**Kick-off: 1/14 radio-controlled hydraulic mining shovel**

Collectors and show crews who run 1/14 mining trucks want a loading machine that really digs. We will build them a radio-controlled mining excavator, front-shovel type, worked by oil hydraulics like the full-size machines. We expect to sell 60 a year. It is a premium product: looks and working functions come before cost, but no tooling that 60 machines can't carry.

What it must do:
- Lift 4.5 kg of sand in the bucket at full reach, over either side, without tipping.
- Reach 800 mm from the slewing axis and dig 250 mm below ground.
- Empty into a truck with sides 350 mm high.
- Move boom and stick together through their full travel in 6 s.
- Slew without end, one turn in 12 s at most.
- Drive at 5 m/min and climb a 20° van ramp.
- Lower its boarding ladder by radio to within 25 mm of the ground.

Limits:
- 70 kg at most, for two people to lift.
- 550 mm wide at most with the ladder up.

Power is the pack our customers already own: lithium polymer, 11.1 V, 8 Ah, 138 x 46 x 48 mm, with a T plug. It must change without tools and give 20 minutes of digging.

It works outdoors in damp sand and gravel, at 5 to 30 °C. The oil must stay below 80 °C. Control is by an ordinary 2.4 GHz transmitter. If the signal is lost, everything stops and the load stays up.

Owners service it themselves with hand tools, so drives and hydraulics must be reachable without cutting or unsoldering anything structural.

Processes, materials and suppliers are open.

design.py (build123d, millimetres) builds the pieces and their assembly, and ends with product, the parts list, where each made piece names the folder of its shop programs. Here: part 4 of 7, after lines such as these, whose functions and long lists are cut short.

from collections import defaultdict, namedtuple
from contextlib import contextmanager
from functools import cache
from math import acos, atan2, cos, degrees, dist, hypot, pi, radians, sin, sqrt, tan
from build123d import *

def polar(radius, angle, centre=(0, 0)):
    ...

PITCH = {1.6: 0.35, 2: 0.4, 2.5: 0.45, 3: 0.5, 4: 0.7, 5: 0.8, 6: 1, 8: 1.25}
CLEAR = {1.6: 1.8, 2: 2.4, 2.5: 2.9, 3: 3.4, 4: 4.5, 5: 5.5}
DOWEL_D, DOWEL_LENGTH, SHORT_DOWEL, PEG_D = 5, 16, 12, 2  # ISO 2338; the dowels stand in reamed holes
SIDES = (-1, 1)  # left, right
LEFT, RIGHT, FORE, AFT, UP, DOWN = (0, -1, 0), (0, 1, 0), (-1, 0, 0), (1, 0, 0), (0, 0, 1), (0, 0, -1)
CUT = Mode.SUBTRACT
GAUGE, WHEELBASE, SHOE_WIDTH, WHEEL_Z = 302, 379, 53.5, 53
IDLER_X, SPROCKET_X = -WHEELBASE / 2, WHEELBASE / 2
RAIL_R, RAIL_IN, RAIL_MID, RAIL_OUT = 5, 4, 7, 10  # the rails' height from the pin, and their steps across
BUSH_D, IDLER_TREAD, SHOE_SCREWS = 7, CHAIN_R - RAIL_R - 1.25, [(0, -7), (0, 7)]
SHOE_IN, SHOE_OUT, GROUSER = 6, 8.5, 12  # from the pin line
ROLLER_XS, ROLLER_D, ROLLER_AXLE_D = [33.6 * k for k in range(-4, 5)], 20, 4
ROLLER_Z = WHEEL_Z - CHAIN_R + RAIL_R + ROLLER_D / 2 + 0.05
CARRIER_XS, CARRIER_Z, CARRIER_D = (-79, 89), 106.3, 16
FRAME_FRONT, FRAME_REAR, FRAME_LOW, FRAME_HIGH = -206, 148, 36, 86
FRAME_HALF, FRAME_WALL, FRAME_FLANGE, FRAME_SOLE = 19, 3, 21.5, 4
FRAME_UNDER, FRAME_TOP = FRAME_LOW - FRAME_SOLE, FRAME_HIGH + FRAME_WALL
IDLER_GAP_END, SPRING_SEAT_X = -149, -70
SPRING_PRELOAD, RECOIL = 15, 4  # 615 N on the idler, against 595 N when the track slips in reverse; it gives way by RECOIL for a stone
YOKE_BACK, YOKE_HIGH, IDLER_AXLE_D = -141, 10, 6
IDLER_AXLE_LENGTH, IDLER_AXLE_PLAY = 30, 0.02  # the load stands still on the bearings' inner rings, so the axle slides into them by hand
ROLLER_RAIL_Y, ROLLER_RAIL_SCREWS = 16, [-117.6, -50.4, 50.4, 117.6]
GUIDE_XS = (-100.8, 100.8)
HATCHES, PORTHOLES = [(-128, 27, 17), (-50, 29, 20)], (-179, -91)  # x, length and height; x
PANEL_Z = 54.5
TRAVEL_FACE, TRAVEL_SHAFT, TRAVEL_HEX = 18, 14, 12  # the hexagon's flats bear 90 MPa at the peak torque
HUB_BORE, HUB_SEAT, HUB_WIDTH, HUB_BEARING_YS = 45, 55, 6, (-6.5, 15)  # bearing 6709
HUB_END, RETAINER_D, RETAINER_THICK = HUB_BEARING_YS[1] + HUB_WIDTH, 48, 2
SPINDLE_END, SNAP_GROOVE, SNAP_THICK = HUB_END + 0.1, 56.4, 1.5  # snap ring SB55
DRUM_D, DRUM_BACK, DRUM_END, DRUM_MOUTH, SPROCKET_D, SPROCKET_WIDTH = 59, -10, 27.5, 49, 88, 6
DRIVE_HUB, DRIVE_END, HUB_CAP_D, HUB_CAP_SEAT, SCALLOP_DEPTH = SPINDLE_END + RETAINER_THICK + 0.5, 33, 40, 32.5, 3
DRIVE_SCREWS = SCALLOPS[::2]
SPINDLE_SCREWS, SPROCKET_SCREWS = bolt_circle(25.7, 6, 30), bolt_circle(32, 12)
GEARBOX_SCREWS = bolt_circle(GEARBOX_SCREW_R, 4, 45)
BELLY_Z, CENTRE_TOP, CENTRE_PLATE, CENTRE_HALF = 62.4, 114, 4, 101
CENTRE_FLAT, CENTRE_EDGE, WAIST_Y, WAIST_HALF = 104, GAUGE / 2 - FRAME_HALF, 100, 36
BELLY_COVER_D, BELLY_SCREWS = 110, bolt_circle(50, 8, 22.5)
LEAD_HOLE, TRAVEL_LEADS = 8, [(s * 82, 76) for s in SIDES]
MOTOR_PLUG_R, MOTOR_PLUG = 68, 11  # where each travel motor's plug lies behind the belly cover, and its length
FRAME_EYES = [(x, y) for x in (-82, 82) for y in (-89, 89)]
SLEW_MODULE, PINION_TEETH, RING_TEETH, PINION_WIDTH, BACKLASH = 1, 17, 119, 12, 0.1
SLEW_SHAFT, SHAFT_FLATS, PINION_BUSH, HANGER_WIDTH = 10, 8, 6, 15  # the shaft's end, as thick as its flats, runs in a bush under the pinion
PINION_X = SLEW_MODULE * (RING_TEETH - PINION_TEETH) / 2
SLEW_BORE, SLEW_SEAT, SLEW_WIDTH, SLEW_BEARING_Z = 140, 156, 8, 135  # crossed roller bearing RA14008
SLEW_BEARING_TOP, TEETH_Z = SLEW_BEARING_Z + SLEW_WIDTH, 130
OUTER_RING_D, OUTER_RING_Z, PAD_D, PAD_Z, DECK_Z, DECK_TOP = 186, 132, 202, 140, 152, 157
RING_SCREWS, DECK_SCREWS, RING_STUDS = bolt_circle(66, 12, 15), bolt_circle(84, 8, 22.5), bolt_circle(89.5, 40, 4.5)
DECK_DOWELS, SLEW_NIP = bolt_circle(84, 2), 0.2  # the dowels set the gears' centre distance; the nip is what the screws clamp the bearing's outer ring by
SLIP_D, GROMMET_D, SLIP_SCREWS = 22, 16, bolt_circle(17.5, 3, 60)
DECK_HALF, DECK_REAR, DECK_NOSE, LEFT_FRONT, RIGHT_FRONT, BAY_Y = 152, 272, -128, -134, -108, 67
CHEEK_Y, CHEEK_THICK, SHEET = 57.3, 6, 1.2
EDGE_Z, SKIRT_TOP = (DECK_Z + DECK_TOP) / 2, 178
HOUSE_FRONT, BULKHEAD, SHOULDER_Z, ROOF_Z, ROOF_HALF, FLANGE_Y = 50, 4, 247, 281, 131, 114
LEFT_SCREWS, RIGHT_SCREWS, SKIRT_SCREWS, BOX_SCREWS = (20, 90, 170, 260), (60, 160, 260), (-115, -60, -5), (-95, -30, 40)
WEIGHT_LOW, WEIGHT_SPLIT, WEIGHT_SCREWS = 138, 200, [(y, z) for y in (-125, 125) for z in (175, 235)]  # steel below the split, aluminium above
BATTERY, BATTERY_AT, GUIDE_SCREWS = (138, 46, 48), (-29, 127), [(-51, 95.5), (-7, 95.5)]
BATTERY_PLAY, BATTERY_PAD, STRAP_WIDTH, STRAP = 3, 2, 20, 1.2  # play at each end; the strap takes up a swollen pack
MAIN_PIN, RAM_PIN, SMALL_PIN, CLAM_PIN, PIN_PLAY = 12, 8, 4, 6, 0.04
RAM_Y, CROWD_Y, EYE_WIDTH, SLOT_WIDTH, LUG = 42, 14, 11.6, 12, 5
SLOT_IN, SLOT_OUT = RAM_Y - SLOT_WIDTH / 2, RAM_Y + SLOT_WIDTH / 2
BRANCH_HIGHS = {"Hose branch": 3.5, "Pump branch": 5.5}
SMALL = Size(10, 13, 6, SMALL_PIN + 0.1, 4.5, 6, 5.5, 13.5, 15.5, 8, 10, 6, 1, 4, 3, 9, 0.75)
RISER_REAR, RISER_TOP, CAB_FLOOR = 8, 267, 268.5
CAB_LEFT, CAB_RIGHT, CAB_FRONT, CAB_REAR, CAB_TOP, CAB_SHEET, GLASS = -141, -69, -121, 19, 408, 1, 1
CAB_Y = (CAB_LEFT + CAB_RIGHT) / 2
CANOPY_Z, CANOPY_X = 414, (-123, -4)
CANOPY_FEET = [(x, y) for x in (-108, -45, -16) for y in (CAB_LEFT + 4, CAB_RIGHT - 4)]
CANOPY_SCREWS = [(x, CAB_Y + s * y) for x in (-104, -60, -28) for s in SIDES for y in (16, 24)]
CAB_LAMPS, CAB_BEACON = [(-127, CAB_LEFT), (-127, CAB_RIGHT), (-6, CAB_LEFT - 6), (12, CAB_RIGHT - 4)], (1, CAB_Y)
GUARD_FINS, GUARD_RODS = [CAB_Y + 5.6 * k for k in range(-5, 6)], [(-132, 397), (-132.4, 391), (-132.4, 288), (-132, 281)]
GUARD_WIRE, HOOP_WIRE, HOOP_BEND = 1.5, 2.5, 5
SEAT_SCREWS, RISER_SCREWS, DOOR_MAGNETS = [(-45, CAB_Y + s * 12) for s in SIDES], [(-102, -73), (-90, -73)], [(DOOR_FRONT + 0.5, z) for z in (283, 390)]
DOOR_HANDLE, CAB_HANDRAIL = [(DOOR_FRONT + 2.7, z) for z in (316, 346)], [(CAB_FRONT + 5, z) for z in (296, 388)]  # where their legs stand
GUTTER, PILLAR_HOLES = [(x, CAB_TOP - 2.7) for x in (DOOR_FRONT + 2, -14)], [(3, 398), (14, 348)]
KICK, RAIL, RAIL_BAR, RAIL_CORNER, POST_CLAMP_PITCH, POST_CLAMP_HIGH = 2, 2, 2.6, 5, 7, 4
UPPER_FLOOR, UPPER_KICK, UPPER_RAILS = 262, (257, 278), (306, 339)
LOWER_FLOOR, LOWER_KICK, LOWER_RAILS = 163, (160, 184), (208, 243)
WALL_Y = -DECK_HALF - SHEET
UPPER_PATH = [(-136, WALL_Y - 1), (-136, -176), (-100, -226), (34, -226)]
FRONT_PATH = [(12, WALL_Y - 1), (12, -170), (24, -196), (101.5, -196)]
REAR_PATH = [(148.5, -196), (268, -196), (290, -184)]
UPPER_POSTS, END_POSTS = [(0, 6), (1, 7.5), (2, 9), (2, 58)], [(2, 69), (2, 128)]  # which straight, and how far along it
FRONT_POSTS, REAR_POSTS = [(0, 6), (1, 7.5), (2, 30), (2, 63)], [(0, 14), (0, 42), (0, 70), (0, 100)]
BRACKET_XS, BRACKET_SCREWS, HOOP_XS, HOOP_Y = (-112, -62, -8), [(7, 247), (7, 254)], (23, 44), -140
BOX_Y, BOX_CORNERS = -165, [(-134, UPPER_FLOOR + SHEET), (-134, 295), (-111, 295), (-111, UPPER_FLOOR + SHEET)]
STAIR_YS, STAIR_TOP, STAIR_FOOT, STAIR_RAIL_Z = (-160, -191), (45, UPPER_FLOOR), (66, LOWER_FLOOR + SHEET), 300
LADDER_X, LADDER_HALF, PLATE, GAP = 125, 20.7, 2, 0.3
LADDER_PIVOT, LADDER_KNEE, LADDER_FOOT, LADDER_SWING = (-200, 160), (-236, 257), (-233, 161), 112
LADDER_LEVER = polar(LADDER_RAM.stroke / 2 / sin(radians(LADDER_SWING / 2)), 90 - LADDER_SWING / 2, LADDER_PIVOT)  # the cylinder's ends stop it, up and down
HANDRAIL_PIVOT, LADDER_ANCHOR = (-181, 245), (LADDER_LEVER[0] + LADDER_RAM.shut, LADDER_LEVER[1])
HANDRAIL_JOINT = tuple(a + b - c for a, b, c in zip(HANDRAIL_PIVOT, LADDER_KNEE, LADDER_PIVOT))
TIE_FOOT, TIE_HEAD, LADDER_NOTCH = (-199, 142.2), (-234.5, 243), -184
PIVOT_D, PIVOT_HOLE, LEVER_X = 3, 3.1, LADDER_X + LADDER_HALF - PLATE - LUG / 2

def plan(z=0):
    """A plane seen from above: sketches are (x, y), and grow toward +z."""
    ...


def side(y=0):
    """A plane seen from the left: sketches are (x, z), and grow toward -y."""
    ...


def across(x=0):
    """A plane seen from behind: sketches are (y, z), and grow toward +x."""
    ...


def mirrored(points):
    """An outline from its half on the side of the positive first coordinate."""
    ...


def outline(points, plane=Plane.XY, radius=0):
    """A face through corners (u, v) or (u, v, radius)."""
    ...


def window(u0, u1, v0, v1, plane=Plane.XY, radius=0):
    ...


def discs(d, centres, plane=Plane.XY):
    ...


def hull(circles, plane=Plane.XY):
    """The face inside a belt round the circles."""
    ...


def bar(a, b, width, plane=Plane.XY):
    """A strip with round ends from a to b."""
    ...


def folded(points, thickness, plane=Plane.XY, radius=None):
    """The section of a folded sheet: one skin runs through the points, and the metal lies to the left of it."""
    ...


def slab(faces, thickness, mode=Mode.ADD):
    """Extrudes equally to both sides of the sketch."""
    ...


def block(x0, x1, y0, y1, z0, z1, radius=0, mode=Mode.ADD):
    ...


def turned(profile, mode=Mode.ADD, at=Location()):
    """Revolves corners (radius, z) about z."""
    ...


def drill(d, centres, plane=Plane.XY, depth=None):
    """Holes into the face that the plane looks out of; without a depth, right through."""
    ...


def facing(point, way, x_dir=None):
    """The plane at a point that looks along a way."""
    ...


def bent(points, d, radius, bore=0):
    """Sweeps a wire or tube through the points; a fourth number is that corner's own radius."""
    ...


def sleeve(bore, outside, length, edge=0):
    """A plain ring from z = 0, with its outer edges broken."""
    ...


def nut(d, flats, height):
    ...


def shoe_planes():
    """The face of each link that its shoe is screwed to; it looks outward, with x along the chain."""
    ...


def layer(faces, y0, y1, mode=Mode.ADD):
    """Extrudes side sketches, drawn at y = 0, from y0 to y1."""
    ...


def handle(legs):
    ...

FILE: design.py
def make_door_handle():
    return handle(DOOR_HANDLE)


def make_cab_handrail():
    return handle(CAB_HANDRAIL)


def make_cab_gutter():
    return handle(GUTTER)


def hinge_leaf(way, knuckles):
    """About the hinge's axis; the leaf lies on the cab's side, toward +y of it."""
    with BuildPart() as leaf:
        block(*sorted((way * 1.4, way * 5)), 0.4, 1.2, -5, 5)
        for z0, z1 in knuckles:
            extrude(discs(2.4, [(0, 0)], plan(z0)), z1 - z0)
            block(*sorted((0, way * 1.4)), 0.4, 1.2, z0, z1)
        extrude(discs(2.2, [(way * 3.3, z) for z in (-3, 3)], side(0.4)), 0.4)
    return leaf.part


def make_cab_hinge_leaf():
    return hinge_leaf(1, [(-5, -2), (2, 5)])


def make_door_hinge_leaf():
    return hinge_leaf(-1, [(-1.9, 1.9)])


def make_seat():
    """Seat, consoles with their levers, and the screen's stalk, printed in one."""
    with BuildPart() as seat:
        block(-102, -22, -26, 26, 0, 2, 3)
        block(-60, -30, -16, 16, 2, 22, 3)
        slab(outline([(-70, 22), (-24, 22), (-17, 82), (-25, 83), (-32, 32), (-70, 33)], side(), 2.5), 32)
        slab(window(-25, -16, 80, 96, side(), 3), 18)
        for s in SIDES:
            slab(outline([(-74, 28), (-34, 24), (-34, 42), (-74, 42)], side(s * 20), 2), 9)
            extrude(discs(3.5, [(-68, s * 20)], plan(42)), 13)
            slab(outline([(-100, 2), (-86, 2), (-98, 9), (-100, 9)], side(s * 8)), 8)
        block(-100, -96, 18, 24, 2, 66)
        drill(1.7, [(x, y - CAB_Y) for x, y in SEAT_SCREWS], plan(7), 7)
    return seat.part


def make_screen():
    with BuildPart() as screen:
        extrude(window(-12, 12, -8, 8, across(), 1), 4)
    return screen.part


def make_canopy_frame():
    (x0, x1), z = CANOPY_X, CANOPY_Z
    with BuildPart() as frame:
        block(x0, x1, CAB_LEFT + 1, CAB_RIGHT - 1, z, z + 3, 2)
        for x, y in CAB_LAMPS:
            extrude(bar((x, y), (min(max(x, x0 + 4), x1 - 4), CAB_Y + (y - CAB_Y) * 0.85), 6, plan(z)), 3)
        extrude(bar(CAB_BEACON, (x1 - 6, CAB_Y), 12, plan(z)), 3)
        for a, b in ((-98, -66), (-54, -34)):
            block(a, b, CAB_LEFT + 9, CAB_RIGHT - 9, z, z + 3, 3, CUT)
        drill(CLEAR[2], CANOPY_FEET)
        drill(1.6, CANOPY_SCREWS)
        drill(2, CAB_LAMPS)
        drill(3, [CAB_BEACON])
    return frame.part


def make_canopy_foot():
    return sleeve(CLEAR[2], 6, CANOPY_Z - CAB_TOP, 0.3)


def make_canopy():
    with BuildPart() as plate:
        block(CANOPY_X[0] + 3, CANOPY_X[1] - 2, CAB_LEFT + 6.5, CAB_RIGHT - 6.5, CANOPY_Z + 3, CANOPY_Z + 3 + SHEET, 1)
        drill(CLEAR[1.6], CANOPY_SCREWS)
    return plate.part


def make_guard_fin():
    x = CANOPY_X[0]
    with BuildPart() as fin:
        slab(outline([(x, CANOPY_Z + 3), (x - 4, CANOPY_Z + 3), (-134.5, 402, 8), (-138, 338, 100), (-134.5, 272, 3), (x, 270), (x, 274), (-129.5, 275, 2), (-133, 338, 100), (-129.5, 401, 6), (x, CANOPY_Z - 3)], side()), 1)
        drill(GUARD_WIRE + 0.1, GUARD_RODS, side())
    return fin.part


def make_guard_rod():
    return sleeve(0, GUARD_WIRE, CAB_RIGHT - CAB_LEFT + 2)


# ---------------------------------------------------------------- Catwalks

def path_plane(path, straight, run, off=0):
    """The upright plane so far along a straight of a path: it looks outward, with x along the path and y up."""
    a, b = Vector(path[straight]), Vector(path[straight + 1])
    way = (b - a).normalized()
    return facing(a + way * run, way.cross(Vector(UP)), way).offset(off)


def clamp_heights(kick):
    return kick[0] + (5.5 if kick == LOWER_KICK else 3.5), kick[1] - 3.5


def kick_plate(path, kick, posts):
    with BuildPart() as plate:
        extrude(folded(path[::-1], KICK, plan(kick[0])), kick[1] - kick[0])
        for post in posts:
            drill(1.6, [(s * POST_CLAMP_PITCH / 2, z) for s in SIDES for z in clamp_heights(kick)], path_plane(path, *post, KICK), KICK)
    return plate.part


def railing(path, kick, rails, posts, overhang=0):
    """Cut flat and folded: two rails over the posts, with a star at each crossing."""
    half, (middle, top) = RAIL_BAR / 2, rails
    planes = [path_plane(path, *post, KICK) for post in posts]
    corners = []
    for k in range(posts[0][0] + 1, posts[-1][0] + 1):
        before, after = path_plane(path, k - 1, 0).z_dir, path_plane(path, k, 0).z_dir
        corners.append(Vector(path[k]) + (before + after) * (KICK / (1 + before.dot(after))))
    line = [planes[0].origin, *corners, planes[-1].from_local_coords((overhang, 0))]
    with BuildPart() as rail:
        for z in rails:
            extrude(folded([(p.X, p.Y) for p in line[::-1]], RAIL, plan(z - half), 2 * KICK), RAIL_BAR)
        for k, plane in enumerate(planes):
            inward = (k == 0) - (k == len(planes) - 1 and not overhang)
            extrude(window(-half, half, kick[0], top + half, plane), RAIL)
            if inward:
                centre = (inward * RAIL_CORNER, top - RAIL_CORNER)
                corner = window(-inward * half, centre[0], centre[1], top + half, plane)
                extrude(corner, RAIL, mode=CUT)
                extrude(corner & (discs(2 * RAIL_CORNER + RAIL_BAR, [centre], plane)[0] - discs(2 * RAIL_CORNER - RAIL_BAR, [centre], plane)[0]), RAIL, dir=plane.z_dir)
            for u in [inward] if inward else SIDES:
                for v in SIDES:
                    extrude(outline([(0, middle), (u * 4.6, middle), (u * 4.6, middle + v * half), (u * 2.6, middle + v * 3, 3), (u * half, middle + v * 8), (0, middle + v * 8)], plane), RAIL)
    return rail.part


def make_post_clamp():
    """A saddle over a post, which runs along y."""
    end = POST_CLAMP_PITCH / 2 + 1.8
    with BuildPart() as clamp:
        slab(outline(mirrored([(RAIL_BAR / 2 + 0.1, RAIL), (RAIL_BAR / 2 + 0.1, 0), (end, 0), (end, POST_CLAMP_HIGH, 0.6)]), side()), 4)
        drill(CLEAR[1.6], [(s * POST_CLAMP_PITCH / 2, 0) for s in SIDES])
    return clamp.part


def perforations(x0, x1, y0, y1):
    return [(x, y) for x in range(x0, x1, 9) for y in range(y0, y1, 9)]


def make_upper_floor():
    rear = [(UPPER_PATH[-1][0], WALL_Y - 2), (HOUSE_FRONT - 3, WALL_Y - 2), (HOUSE_FRONT - 3, -110), (RISER_REAR + 1, -110), (RISER_REAR + 1, -DECK_HALF), (UPPER_PATH[0][0], -DECK_HALF)]
    with BuildPart() as floor:
        extrude(outline([*((*p, 2) for p in UPPER_PATH[1:3]), UPPER_PATH[3], *rear], plan(UPPER_FLOOR)), SHEET)
        drill(3.5, perforations(-98, 30, -217, -158))
        drill(HOOP_WIRE + 0.1, [(x, HOOP_Y) for x in HOOP_XS])
    return floor.part


def make_upper_kick_plate():
    return kick_plate(UPPER_PATH, UPPER_KICK, UPPER_POSTS + END_POSTS)


def make_upper_railing():
    return railing(UPPER_PATH, UPPER_KICK, UPPER_RAILS, UPPER_POSTS)


def make_end_railing():
    return railing(UPPER_PATH, UPPER_KICK, UPPER_RAILS, END_POSTS)


def hoop_path():
    return [(x, HOOP_Y, z) for x, z in ((HOOP_XS[0], UPPER_FLOOR - 1), (HOOP_XS[0], 332), (HOOP_XS[1], 332), (HOOP_XS[1], UPPER_FLOOR - 1))]


def make_grab_hoop():
    with BuildPart() as hoop:
        bent(hoop_path(), HOOP_WIRE, HOOP_BEND)
    return hoop.part


def stair_rail_path():
    """From the upper railing's last post down onto the lower railing."""
    x, y, foot = UPPER_PATH[2][0] + END_POSTS[-1][1] + RAIL_BAR / 2, UPPER_PATH[2][1] - KICK - RAIL / 2, LOWER_RAILS[1] + RAIL_BAR / 2
    lower = (STAIR_FOOT[0] + 10, FRONT_PATH[2][1] - KICK - RAIL / 2)
    return [(x, y, STAIR_RAIL_Z), (x + 9, y, STAIR_RAIL_Z), (*lower, foot + 9), (*lower, foot)]


def make_stair_rail():
    with BuildPart() as rail:
        bent(stair_rail_path(), HOOP_WIRE, HOOP_BEND)
    return rail.part


def make_catwalk_box():
    with BuildPart() as box:
        layer(folded(BOX_CORNERS[::-1], SHEET, side(), SHEET), BOX_Y, WALL_Y)
    return box.part


def make_catwalk_box_side():
    with BuildPart() as plate:
        slab(outline([(*p, 2 * SHEET * (0 < k < 3)) for k, p in enumerate(BOX_CORNERS)], side()), SHEET)
    return plate.part


def make_catwalk_bracket():
    reach = -205
    with BuildPart() as bracket:
        extrude(folded([(12, -DECK_HALF), (0, -DECK_HALF), (0, reach)], SHEET, plan(243)), UPPER_FLOOR - 243)
        slab(outline([(-DECK_HALF - 10, 243), (reach, UPPER_FLOOR - 4), (reach, 243)], across()), 6, CUT)
        drill(CLEAR[2], BRACKET_SCREWS, side(-DECK_HALF - SHEET), SHEET)
    return bracket.part


def make_lower_floor():
    notch = LADDER_X - LADDER_HALF, LADDER_X + LADDER_HALF
    edge = [(FRONT_PATH[0][0], WALL_Y - 3), *((*p, 2) for p in FRONT_PATH[1:3]), (notch[0], FRONT_PATH[3][1]), (notch[0], LADDER_NOTCH), (notch[1], LADDER_NOTCH), (notch[1], REAR_PATH[0][1]), (*REAR_PATH[1], 2), REAR_PATH[2], (REAR_PATH[2][0], WALL_Y - 3)]
    with BuildPart() as floor:
        extrude(outline(edge, plan(LOWER_FLOOR)), SHEET)
        extrude(folded([(WALL_Y, DECK_Z - 0.5), (WALL_Y, LOWER_FLOOR + SHEET), (WALL_Y - 4, LOWER_FLOOR + SHEET)], SHEET, across(FRONT_PATH[0][0])), REAR_PATH[2][0] - FRONT_PATH[0][0])
        drill(3.5, perforations(158, 266, -189, -160) + perforations(78, 98, -189, -160))
        drill(CLEAR[2], [(x, EDGE_Z) for x in LEFT_SCREWS], side(WALL_Y - SHEET), SHEET)
    return floor.part


def lower_kick_plate(path, posts):
    with BuildPart() as plate:
        add(kick_plate(path, LOWER_KICK, posts))
        slab(window(LADDER_X - 31, LADDER_X + 31, LOWER_KICK[0], LOWER_FLOOR, side(LADDER_PIVOT[0])), 12, CUT)  # room for the ladder's pivots
    return plate.part


def make_front_kick_plate():
    return lower_kick_plate(FRONT_PATH, FRONT_POSTS)


def make_rear_kick_plate():
    return lower_kick_plate(REAR_PATH, REAR_POSTS)


def make_front_railing():
    return railing(FRONT_PATH, LOWER_KICK, LOWER_RAILS, FRONT_POSTS)


def make_rear_railing():
    return railing(REAR_PATH, LOWER_KICK, LOWER_RAILS, REAR_POSTS, 44)


def make_stair_stringer():
    (x0, z0), (x1, z1) = STAIR_TOP, STAIR_FOOT
    with BuildPart() as stringer:
        slab(outline([(x0 - 8, z0 - 1), (x1 - 8, z1), (x1 + 8, z1), (x0 + 8, z0 - 1)], side()), PLATE)
    return stringer.part


def tread(width):
    with BuildPart() as plate:
        block(-width / 2, width / 2, -6, 6, -SHEET / 2, SHEET / 2)
        slab([window(x0, x1, y - 1, y + 1) for x0, x1 in ((3 - width / 2, -1), (1, width / 2 - 3)) for y in (-3.6, 0, 3.6)], SHEET, CUT)
    return plate.part


def make_stair_tread():
    return tread(STAIR_YS[0] - STAIR_YS[1] - PLATE)


# ---------------------------------------------------------------- Ladder

def along_flight(start, end, run, off):
    """A point so far along a flight, and so far toward its walking side."""
    angle = degrees(atan2(end[1] - start[1], end[0] - start[0]))
    return polar(off, angle - 90, polar(run, angle, start))


def make_ladder_post():
    top = LOWER_FLOOR + SHEET
    with BuildPart() as post:
        slab(hull([(-196, top, 0), (-170, top, 0), (*HANDRAIL_PIVOT, 5)], across()), PLATE)
        slab(hull([(*LADDER_PIVOT, 4), (-196, top, 0), (-190, 190, 0)], across()), PLATE)
        drill(PIVOT_HOLE, [LADDER_PIVOT, HANDRAIL_PIVOT], across())
        drill(3, [(-182, 215), (-182, 230)], across())
    return post.part


def make_tie_lug():
    with BuildPart() as lug:
        slab(hull([(*TIE_FOOT, 3), (-168, LOWER_FLOOR, 0), (LADDER_NOTCH, LOWER_FLOOR, 0)], across()), PLATE)
        drill(2, [TIE_FOOT], across())
    return lug.part


def make_ladder_cylinder_lug():
    y, z = LADDER_ANCHOR
    with BuildPart() as lug:
        slab(hull([(y, z, 4.6), (y - 4, DECK_TOP, 0), (y + 16, DECK_TOP, 0)], across()), LUG)
        drill(3, [LADDER_ANCHOR], across())
    return lug.part


def make_ladder_lever():
    with BuildPart() as lever:
        slab(hull([(*LADDER_LEVER, 4.5), (*LADDER_PIVOT, 4)], across()), LUG)
        drill(3, [LADDER_LEVER], across())
        drill(2.5, [LADDER_PIVOT], across())
    return lever.part


def make_upper_stringer():
    on = lambda run, off: along_flight(LADDER_PIVOT, LADDER_KNEE, run, off)
    with BuildPart() as stringer:
        slab(hull([(*LADDER_PIVOT, 4), (*on(16, 11), 3), (*on(92, 11), 3), (*LADDER_KNEE, 4)], across()), PLATE)
        drill(2, [LADDER_PIVOT], across())
        drill(PIVOT_HOLE, [LADDER_KNEE], across())
    return stringer.part


def make_lower_stringer():
    on = lambda run, off: along_flight(LADDER_KNEE, LADDER_FOOT, run, off)
    with BuildPart() as stringer:
        slab(hull([(*LADDER_KNEE, 4), (*on(16, 11), 3), (*on(88, 11), 3), (*LADDER_FOOT, 4)], across()), PLATE)
        drill(2, [LADDER_KNEE, TIE_HEAD], across())
    return stringer.part


def make_upper_tread():
    return tread(2 * (LADDER_HALF - PLATE))


def make_lower_tread():
    return tread(2 * (LADDER_HALF - 2 * PLATE - GAP))


def make_handrail():
    """The bar from the post, with the flag that carries the outer handrail."""
    tip = (-227, 366)
    with BuildPart() as rail:
        slab([bar(HANDRAIL_PIVOT, tip, RAIL_BAR, across()), *discs(6, [HANDRAIL_PIVOT], across())], PLATE)
        slab(outline([(-226, 363), (-228, 339, 1), (-215.5, 337)], across()), PLATE)
        slab(discs(6, [HANDRAIL_JOINT], across()), PLATE)
        drill(2, [HANDRAIL_PIVOT, HANDRAIL_JOINT], across())
    return rail.part


def make_outer_handrail():
    elbow, top, corner, end = (-238, 301), (-256, 320), (-284, 281), (-284, 245)
    with BuildPart() as rail:
        slab([bar(HANDRAIL_JOINT, elbow, 3.5, across()), bar(elbow, LADDER_KNEE, 4.5, across()), bar(elbow, (-259, 315), 4, across()), bar(top, corner, RAIL_BAR, across()),
              bar(corner, end, RAIL_BAR, across()), bar((-237, 270), (-284, 268), 3.5, across()), *discs(7, [HANDRAIL_JOINT, LADDER_KNEE], across())], PLATE)
        drill(PIVOT_HOLE, [HANDRAIL_JOINT, LADDER_KNEE], across())
    return rail.part


def make_ladder_pin():
    """A shoulder screw with two flats; its shoulder seats on z = 0."""
    r, top = SMALL_PIN / 2, SMALL.eye_width + 0.4
    with BuildPart() as screw:
        turned([(0, -LUG), (1.2, -LUG), (1.5, 0.3 - LUG), (1.5, -1), (1.15, -1), (1.15, 0), (r, 0), (r, top), (3.5, top), (3.5, top + 2), (0, top + 2)])
        for s in SIDES:
            block(-4, 4, *sorted((s * 2.75, s * 4)), top, top + 2, mode=CUT)
    return screw.part


def pivot_sleeve(plates):
    """A screw draws it tight onto the plate at z = 0, and so many plates turn under its flange."""
    r, journal, top = PIVOT_D / 2, plates * (PLATE + GAP) + 0.2, 3 * plates
    with BuildPart() as bush_body:
        turned([(1.05, 0), (r, 0), (r, journal), (2.5, journal), (2.5, top), (1.05, top)])
    return bush_body.part


def make_pivot_sleeve():
    return pivot_sleeve(1)


def make_knee_sleeve():
    return pivot_sleeve(2)


def make_canopy_nut():
    return nut(2, 4, 1.6)


def make_ladder_tie():
    with BuildPart() as tie:
        slab([bar(TIE_FOOT, TIE_HEAD, 3, across()), *discs(7, [TIE_FOOT, TIE_HEAD], across())], PLATE)
        drill(PIVOT_HOLE, [TIE_FOOT, TIE_HEAD], across())
    return tie.part


# ---------------------------------------------------------------- Fitting

WHITE, GREY, BLACK, YELLOW, RED = "#eceef4 paint", "#565b6c paint", "black paint", "#f2c500 paint", "#c8141e paint"
STAINLESS, FREE_STAINLESS, STEEL = "stainless steel 304", "stainless steel 303", "mild steel S235"
FREE_CUTTING, TOUGH_STEEL, ALUMINIUM, BRASS = "free-cutting steel 11SMnPb30", "alloy steel 42CrMo4", "aluminium 6061-T6", "brass C360"
PIECES, PLACES, BODIES, STEPS = {}, defaultdict(list), defaultdict(list), [[]]
JOINS, JOINTS, LOOPS, COUPLES, DRIVES, CABLES = [], [], [], [], [], []


def made(material, finish, *names, **more):
    PIECES.update({n: {"folder": n.lower().replace(" ", "_"), "material": material, "finish": finish, **more} for n in names})

def bought(name, sold_as, finish, material=None, grams=None, **more):
    PIECES[name] = {"bought": sold_as, "finish": finish, **({"material": material, "grams": grams} if material else {}), **more}


def thread(male, d, start, end, pitch=None):
    return {"male": male, "d": d, "pitch": pitch or PITCH[d], "from": list(start), "to": list(end)}


def at(point, way=UP, x_dir=None):
    """The place at a point whose z runs along a way."""
    return facing(point, way, x_dir).location


def place(name, body, *places):
    """Adds copies to a body, and gives their names."""
    names = [f"{name}-{len(PLACES[name]) + k + 1}" for k in range(len(places))]
    PLACES[name] += places
    BODIES[body] += names
    return names


def step(names, way=UP, travel=150, **more):
    STEPS[-1].append({"put": names, "from": [round(v, 6) for v in Vector(way).normalized()], "travel": travel, **more})
    return names


def steer(names, *moves):
    """A step of several straight moves, listed from its place outward."""
    STEPS[-1].append({"put": names, "path": [list(move) for move in moves]})


def put(name, body, *places, way=UP, travel=150, join=None, to=(), **more):
    """Puts copies in as the next step, each joined to the copies in to."""
    names = step(place(name, body, *places), way, travel, **more)
    JOINS.extend([a, b, join] for a in names for b in to)
    return names


def screws(d, length, body, plane, centres, kind="Screw", finish="blackened steel", travel=None):
    """Drives screws into the plane that their heads bear on."""
    name = f"{kind} M{d}x{length}"
    standard = {"Screw": "ISO4762", "Countersunk screw": "ISO10642", "Set screw": "ISO4026"}[kind]
    PIECES.setdefault(name, {"bought": f"{standard} M{d}x{length}", "finish": finish})
    return put(name, body, *(plane.location * Pos(*c) for c in centres), way=plane.z_dir, travel=travel or length + 4)


@contextmanager
def group(name, way=UP, travel=300, **more):
    """What is put in here is built on the bench, and then goes on as one."""
    STEPS.append([])
    yield
    steps = STEPS.pop()
    STEPS[-1].append({"group": name, "steps": steps})
    step([f"@{name}"], way, travel, **more)


def hinge(name, on, moves, point, axis, **more):
    JOINTS.append({"name": name, "type": "hinge", "on": on, "moves": moves, "at": list(Vector(point)), "axis": list(Vector(axis)), **more})


def cable(d, finish, *through):
    """Each stop is a body, a point and the cable's way there."""
    CABLES.append({"d": d, "finish": finish, "through": [[body, list(Vector(point)), list(Vector(way).normalized())] for body, point, way in through]})


def copies(name, piece):
    return [piece.moved(location) for location in PLACES[name]]


def weld_side_frame(s):
    """One side frame; gives its inner plate and its carrier brackets."""
    y = lambda out: s * (GAUGE / 2 + out)
    wall, inside = FRAME_HALF - FRAME_WALL / 2, FRAME_HALF - FRAME_WALL
    weld = lambda name, *places, to, way=UP: put(name, "undercarriage", *places, way=way, join="weld", to=to)
    sole = put("Frame sole", "undercarriage", Pos(0, y(0), 0))
    inner = weld("Inner frame plate", Pos(0, y(-wall), 0), to=sole)
    weld("Frame doubler", Pos(0, y(-wall - FRAME_WALL), 0), to=inner, way=(0, -s, 0))
    walls = weld("Frame bulkhead", Pos(SPRING_SEAT_X, y(0), 0), Pos(FRAME_REAR - FRAME_WALL - 4, y(0), 0), to=inner)
    weld("Spring peg", at((SPRING_SEAT_X + FRAME_WALL, y(0), WHEEL_Z), FORE), to=walls[:1], way=FORE)
    outer = weld("Outer frame plate", Pos(0, y(wall), 0), to=sole + walls)
    for out, plate in ((-1, inner), (1, outer)):
        guide = put("Idler guide", "undercarriage", Pos(0, y(out * (inside - 1)), 0), way=FORE, join="weld", to=plate)
        weld("Shield rib", *(Pos(x, y(out * inside), FRAME_UNDER) * Rot(0, 0, 0 if s * out > 0 else 180) for x in (-180, -160)), to=guide, way=DOWN)
        for x in GUIDE_XS:
            guide = weld("Track guide", Pos(x, y(out * (FRAME_FLANGE - 1)), FRAME_UNDER), to=sole, way=DOWN)
            if out > 0:
                weld("Guide rib", Pos(x, y(FRAME_FLANGE + 0.75), FRAME_UNDER), to=guide, way=(0, s, 0))
    top = weld("Frame top", Pos(0, y(0), 0), to=inner + outer)
    brackets = weld("Carrier bracket", *(Pos(x, y(out * (RAIL_OUT + 3)), FRAME_TOP) for x in CARRIER_XS for out in SIDES), to=top)
    weld("Frame panel", Pos(0, y(FRAME_HALF + 0.5), 0), to=outer, way=(0, s, 0))
    weld("Frame hatch", *(Pos(x, y(FRAME_HALF + 0.75), PANEL_Z) for x, _, _ in HATCHES), to=outer, way=(0, s, 0))
    weld("Step pad", *(Pos(x, y(FRAME_HALF + 0.75), 61) for x in (99, 134)), to=outer, way=(0, s, 0))
    return inner, brackets


def fit_running_gear(s, brackets):
    name, out, frame = "left" if s < 0 else "right", (0, s, 0), "undercarriage"
    y = lambda offset: s * (GAUGE / 2 + offset)
    with group(f"{name} rollers", DOWN, 60):
        put("Roller rail", frame, Pos(0, y(-ROLLER_RAIL_Y), 0) * Rot(0, 0, 90 + 90 * s))
        put("Roller axle", frame, *(at((x, y(-ROLLER_RAIL_Y), ROLLER_Z), out) for x in ROLLER_XS), way=out)
        for k, x in enumerate(ROLLER_XS, 1):
            put("Bottom roller", f"{name} roller {k}", at((x, y(0), ROLLER_Z), out), way=out)
            hinge(f"{name} roller {k}", frame, f"{name} roller {k}", (x, y(0), ROLLER_Z), LEFT)
        put("Roller rail", frame, Pos(0, y(ROLLER_RAIL_Y), 0) * Rot(0, 0, 90 - 90 * s), way=out)
    screws(2.5, 6, frame, facing((0, y(0), FRAME_UNDER - 3), DOWN), [(x, t * ROLLER_RAIL_Y) for x in ROLLER_RAIL_SCREWS for t in SIDES])
    for k, x in enumerate(CARRIER_XS):
        put("Carrier roller", f"{name} carrier {k + 1}", at((x, y(-RAIL_OUT - 0.8), CARRIER_Z), out))
        hinge(f"{name} carrier {k + 1}", frame, f"{name} carrier {k + 1}", (x, y(0), CARRIER_Z), LEFT)
        axle = put("Carrier axle", frame, at((x, y(-RAIL_OUT - 5), CARRIER_Z), out), way=out, join="glue", to=brackets[2 * k:2 * k + 2])  # retaining compound
        put("Carrier cap", frame, at((x, y(RAIL_OUT + 5), CARRIER_Z), out), way=out, join="glue", to=axle)

    idler, slider, axle_at = f"{name} idler", f"{name} yoke", lambda offset: at((IDLER_X, y(offset), WHEEL_Z), out)
    put("Idler spring", frame, at((YOKE_BACK, y(0), WHEEL_Z), AFT), way=FORE)
    with group(idler, FORE):
        wheel = put("Idler", idler, axle_at(0))
        for offset, way in ((-RAIL_OUT, (0, -s, 0)), (RAIL_OUT - 5, out)):
            _, race = step(place("Idler bearing inner", slider, axle_at(offset)) + place("Idler bearing outer", idler, axle_at(offset)), way)
            JOINS.append([race, *wheel, "press"])
        yoke = put("Idler yoke", slider, Pos(IDLER_X, y(0), WHEEL_Z), way=AFT)
        put("Idler axle", slider, axle_at(-IDLER_AXLE_LENGTH / 2), way=out, join="glue", to=yoke)  # retaining compound in the yoke's outer eye; the frame's plates shut it in
    JOINTS.append({"name": f"{name} recoil", "type": "slide", "on": frame, "moves": slider, "at": [IDLER_X, y(0), WHEEL_Z], "axis": list(AFT), "range": [0, RECOIL]})
    hinge(idler, slider, idler, (IDLER_X, y(0), WHEEL_Z), LEFT)

    hub, axis = f"{name} sprocket", lambda offset: facing((SPROCKET_X, y(offset), WHEEL_Z), out)
    turned_axis = lambda offset: at((SPROCKET_X, y(offset), WHEEL_Z), out, DOWN)
    with group(f"{name} travel drive", out):
        put("Spindle", frame, axis(0).location)
        motor = step(place("Travel gearmotor", frame, axis(TRAVEL_FACE).location) + place("Travel shaft", hub, turned_axis(TRAVEL_FACE)), (0, -s, 0))
        with group(f"{name} drum", out, 60):
            drum = put("Drive drum", hub, turned_axis(0))
            for k, offset in enumerate(HUB_BEARING_YS[::-1]):
                if k:
                    put("Hub spacer", hub, axis(offset + HUB_WIDTH).location, way=(0, -s, 0), travel=40)
                _, race = step(place("Hub bearing inner", frame, axis(offset).location) + place("Hub bearing outer", hub, axis(offset).location), (0, -s, 0), 40)
                JOINS.append([race, *drum, "press"])
            put("Hub snap ring", hub, turned_axis(HUB_BEARING_YS[0] - SNAP_THICK), way=(0, -s, 0), travel=10, join="snap", to=drum)
        put("Hub retainer", frame, axis(SPINDLE_END).location, way=out, travel=20)
        screws(3, 10, frame, axis(SPINDLE_END + RETAINER_THICK), GEARBOX_SCREWS, "Countersunk screw", travel=25)
        cover = put("Drive cover", hub, turned_axis(0), way=out, travel=20)
        screws(2.5, 6, hub, Plane(turned_axis(DRIVE_END - SCALLOP_DEPTH)), DRIVE_SCREWS)
        put("Hub cap", hub, turned_axis(HUB_CAP_SEAT), way=out, travel=5, join="glue", to=cover)
        put("Sprocket", hub, turned_axis(0), way=out)
        screws(2, 12, hub, Plane(turned_axis(SPROCKET_WIDTH / 2)), SPROCKET_SCREWS, finish="stainless steel")
    inboard = lambda offset: facing((SPROCKET_X, y(-FRAME_HALF - offset), WHEEL_Z), (0, -s, 0), FORE)
    put("Motor housing", frame, inboard(FRAME_WALL).location, way=(0, -s, 0), travel=90)
    screws(3, 20, frame, inboard(12), SPINDLE_SCREWS, travel=80)
    hinge(f"{name} track", frame, hub, (SPROCKET_X, y(0), WHEEL_Z), LEFT)
    DRIVES.append({"joint": f"{name} track", "by": motor, "rated": 10, "peak": 18, "speed": 145})  # 13,875 r/min through 576:1; the track slips at about 12 N m


def wrap_track(s):
    name, middle = "left" if s < 0 else "right", Pos(0, s * GAUGE / 2, 0)
    chain = place("Track chain", "undercarriage", middle)
    STEPS[-1].append({"put": chain, "in_place": "wound"})
    for seat in shoe_planes():
        put("Track shoe", "undercarriage", middle * seat.location, way=seat.z_dir, travel=10)
        screws(2, 6, "undercarriage", Plane(middle * seat.location).offset(SHOE_OUT - SHOE_IN), SHOE_SCREWS)
    number = SIDES.index(s) + 1
    COUPLES.append({"follows": f"{name} idler", "drive": f"{name} track", "between": [f"Idler-{number}", f"Sprocket-{number}"], "belt": chain[0]})


def build_undercarriage():
    frame = "undercarriage"
    made(STAINLESS, GREY, "Frame sole", "Inner frame plate", "Frame doubler", "Outer frame plate", "Frame bulkhead", "Idler guide", "Shield rib", "Track guide", "Guide rib", "Frame top", "Carrier bracket",
         "Frame panel", "Frame hatch", "Step pad", "Centre belly", "Centre wall", "Centre web", "Centre top", "Belly cover", "Spring peg")
    made(STAINLESS, YELLOW, "Frame eye")
    made(STEEL, "blackened steel", "Roller rail", "Idler yoke", "Bearing clamp", "Hub retainer", "Hub cap")
    made(FREE_STAINLESS, "stainless steel", "Bottom roller", "Carrier roller", "Idler", "Idler axle")
    made(STAINLESS, "stainless steel", "Sprocket")
    made(FREE_CUTTING, "blackened steel", "Carrier cap", "Spindle", "Hub spacer")
    made(TOUGH_STEEL, "blackened steel", "Drive drum", "Drive cover")
    made("steel C45", "blackened steel", "Ring gear", "Outer ring")
    made("cast steel", "blackened steel", "Track shoe")
    made("spring steel", "blackened steel", "Idler spring")
    made(ALUMINIUM, GREY, "Motor housing")
    made(ALUMINIUM, WHITE, "Slew pad")
    for name, size in (("Roller axle", "4x32"), ("Carrier axle", "4x35")):
        bought(name, f"ISO2338 {size}", "blackened steel")
    for ring, share in (("inner", 0.4), ("outer", 0.6)):
        bought(f"Idler bearing {ring}", "BEARING 696", "steel")
        bought(f"Hub bearing {ring}", "thin section ball bearing 6709-2RS, 45 x 55 x 6", "steel", "bearing steel", 28 * share)
        bought(f"Slew bearing {ring}", "crossed roller bearing RA14008, 140 x 156 x 8, sealed", "steel", "bearing steel", 230 * share)
    seats = [thread(False, 2, seat.from_local_coords(c), seat.from_local_coords((*c, -5))) for seat in shoe_planes() for c in SHOE_SCREWS]
    bought("Track chain", "track chain 1/14, pitch 19.6, 52 links tapped M2 for shoes, with master pin", "blackened steel", "steel", 880, threads=seats)
    bought("Hub snap ring", "snap ring SB55 for a bore of 55, 1.5 thick", "blackened steel", "spring steel", 4.5)
    bought("Dowel", f"ISO2338 {DOWEL_D}x{DOWEL_LENGTH}", "steel")
    travel = "brushless planetary gear motor 42 mm, 1250 r/min per volt, gearbox 576:1 for 15 N m (22 peak), hexagon shaft 12, 11.1 V 5 A (9 peak), with spring-applied brake 0.03 N m, 2 W, released from 9 V"
    bought("Travel gearmotor", travel, "steel", "steel", 520, threads=[thread(False, 3, (*c, 0), (*c, -7)) for c in GEARBOX_SCREWS])
    bought("Travel shaft", travel, "steel", "steel", 20)
    bought("Ring stud", "male-female hexagon standoff M2 x 5 + 3, 4 across flats, nickel plated", "nickel", "brass", 0.6, threads=[thread(True, 2, (0, 0, 0), (0, 0, -3))])

    belly = put("Centre belly", frame, Pos())
    walls = put("Centre wall", frame, *(Pos(s * (CENTRE_HALF - FRAME_WALL / 2), 0, 0) for s in SIDES), join="weld", to=belly)
    put("Centre web", frame, *(Pos(0, s * (WAIST_Y - 6), 0) for s in SIDES), join="weld", to=belly + walls)
    top = put("Centre top", frame, Pos(), join="weld", to=walls)
    put("Frame eye", frame, *(Pos(x, y, CENTRE_TOP) for x, y in FRAME_EYES), join="weld", to=top)
    brackets = {}
    for s in SIDES:
        with group(f"side frame {s}", (0, s, 0)):
            inner, brackets[s] = weld_side_frame(s)
        JOINS.extend([*inner, wall, "weld"] for wall in walls)
    for s in SIDES:
        fit_running_gear(s, brackets[s])
        wrap_track(s)
    bought("Frame grommet", "cable grommet, bore 5.5, for a hole of 8 in a plate of 3", "black rubber", "rubber NBR", 0.4)
    put("Frame grommet", frame, *(at((CENTRE_HALF, *c), AFT) for c in TRAVEL_LEADS), way=AFT, travel=8, join="snap", to=walls[1:])
    for name in ("Motor socket", "Motor plug"):
        bought(name, "keyed three-pole plug and socket MR30, 15 A", "#f2c500 plastic", "PA6", 1.2)
    for s in SIDES:
        x, y = polar(MOTOR_PLUG_R, s * 45)
        where = at((x, y, BELLY_Z + CENTRE_PLATE), UP, (x, y, 0))
        pair = place("Motor socket", frame, where) + place("Motor plug", frame, where)
        steer(pair, (0, 0, 4), (-x, -y, 0), (0, 0, -60))
        JOINS.append([pair[0], *belly, "glue"])
    put("Belly cover", frame, Pos(0, 0, BELLY_Z), way=DOWN, travel=70)
    screws(2.5, 6, frame, facing((0, 0, BELLY_Z - 1.5), DOWN), BELLY_SCREWS)

    bought("Rotor grommet", "cable grommet, bore 11.6, for a hole of 16 in a plate of 4", "black rubber", "rubber NBR", 1.2)
    put("Rotor grommet", frame, Pos(0, 0, CENTRE_TOP), travel=10, join="snap", to=top)
    put("Ring gear", frame, Pos())
    with group("outer ring"):
        put("Outer ring", "house", Pos())
        put("Ring stud", "house", *(at((x, y, OUTER_RING_Z), DOWN, (x, y, 0)) for x, y in RING_STUDS), way=DOWN, travel=10)
    step(place("Slew bearing inner", frame, Pos(0, 0, SLEW_BEARING_Z)) + place("Slew bearing outer", "house", Pos(0, 0, SLEW_BEARING_Z)))
    put("Bearing clamp", frame, Pos(0, 0, SLEW_BEARING_TOP))
    screws(4, 35, frame, plan(SLEW_BEARING_TOP + 2), RING_SCREWS)
    pad = put("Slew pad", "house", Pos())
    put("Dowel", "house", *(Pos(*c, DECK_TOP - 0.5 - DOWEL_LENGTH) for c in DECK_DOWELS), travel=20, join="press", to=pad)
    hinge("slew", frame, "house", (0, 0, SLEW_BEARING_Z + SLEW_WIDTH / 2), UP)


def stud(d, length, under=0):
    return [thread(True, d, (0, 0, -under), (0, 0, -under - length))]


def branch(name, body, where):
    """Screws a Y piece in, and gives its stem and its two arms as hose ends."""
    put(name, body, where, way=where.z_axis.direction, travel=6)
    return [(body, (where * Pos(s * 13, y, BRANCH_HIGHS[name])).position, where.x_axis.direction * s) for s, y in ((-1, 0), (1, -3.5), (1, 3.5))]


def work_lamp(where):
    return place("Work lamp", "house", where) + place("Lamp lens", "house", where)


def build_deck():
    made(STEEL, WHITE, "Deck", "Foot cheek", "Hoist lug", "Front bulkhead", "Rear bulkhead", "Battery stop", "Ladder cylinder lug", "Pinion hanger", "Counterweight foot")
    made("steel C45", "blackened steel", "Slew pinion")
    made(ALUMINIUM, WHITE, "Counterweight")
    slew = "brushless planetary gear motor 42 mm, 980 r/min per volt, gearbox 256:1 for 15 N m and 350 N across, shaft 10 with two flats and an end of 8, 11.1 V 4 A (6 peak)"
    bought("Slew gearmotor", slew, "steel", "steel", 460, threads=[thread(False, 3, (*c, 0), (*c, -7)) for c in GEARBOX_SCREWS])
    bought("Slew shaft", slew, "steel", "steel", 20)
    bought("Pinion bush", "wrapped plain bearing bush 8 x 10 x 6, bronze", "bronze", "bronze", 1.3)
    for name, grams in (("Slip ring", 30), ("Slip ring rotor", 10)):
        bought(name, "capsule slip ring 22 mm with flange, 6 ways of 15 A and 2 of 2 A", "black plastic", "ABS", grams)

    with group("deck"):
        deck = put("Deck", "house", Pos())
        put("Foot cheek", "house", *(Pos(0, s * (CHEEK_Y + CHEEK_THICK / 2), 0) for s in SIDES), join="weld", to=deck)
        put("Hoist lug", "house", *(Pos(0, s * y, 0) for s in SIDES for y in (SLOT_IN - LUG / 2, SLOT_OUT + LUG / 2)), join="weld", to=deck)
        put("Front bulkhead", "house", Pos(HOUSE_FRONT, 0, 0), join="weld", to=deck)
        put("Rear bulkhead", "house", Pos(DECK_REAR - BULKHEAD, 0, 0), join="weld", to=deck)
        put("Battery stop", "house", *(Pos(BATTERY_AT[0] + s * (BATTERY[0] / 2 + BATTERY_PLAY + 1.5), BATTERY_AT[1], DECK_TOP) for s in SIDES), join="weld", to=deck)
        put("Ladder cylinder lug", "house", Pos(LEVER_X, 0, 0), join="weld", to=deck)
        hanger = put("Pinion hanger", "house", Pos(), way=DOWN, join="weld", to=deck)
        put("Pinion bush", "house", Pos(PINION_X, 0, TEETH_Z - PINION_BUSH), way=DOWN, travel=15, join="press", to=hanger)
        put("Slew pinion", "slew pinion", Pos(PINION_X, 0, TEETH_Z + 0.5), way=AFT, travel=30)
        face = at((PINION_X, 0, DECK_TOP), DOWN)
        motor = place("Slew gearmotor", "house", face) + place("Slew shaft", "slew pinion", face)
        steer(motor, (0, 0, 34), (-30, 0, 0), (0, 0, 150))
        screws(3, 10, "house", facing((PINION_X, 0, DECK_Z), DOWN), GEARBOX_SCREWS, "Countersunk screw", travel=40)
        screws(3, 4, "slew pinion", across(PINION_X + SHAFT_FLATS / 2 + 4), [(0, SLEW_BEARING_TOP + 3.5)], "Set screw")
    screws(4, 25, "house", plan(DECK_TOP), DECK_SCREWS)
    hinge("slew pinion", "house", "slew pinion", (PINION_X, 0, DECK_Z), UP)
    COUPLES.append({"follows": "slew pinion", "drive": "slew", "ratio": -RING_TEETH / PINION_TEETH, "between": ["Slew pinion-1", "Ring gear-1"]})
    DRIVES.append({"joint": "slew", "by": motor, "rated": 28, "peak": 55, "speed": 36})  # 10,878 r/min through 256:1 and 7:1
    step(place("Slip ring", "house", Pos(0, 0, DECK_TOP)) + place("Slip ring rotor", "undercarriage", Pos(0, 0, DECK_TOP)))
    JOINS.append(["Slip ring rotor-1", "Rotor grommet-1", "press"])  # the rubber is stretched by 0.4
    screws(3, 6, "house", plan(DECK_TOP + 2.5), SLIP_SCREWS)
    put("Counterweight foot", "house", Pos(), way=AFT)
    put("Counterweight", "house", Pos(), way=AFT)
    screws(5, 16, "house", facing((DECK_REAR - BULKHEAD, 0, 0), FORE, LEFT), [(-y, z) for y, z in WEIGHT_SCREWS])
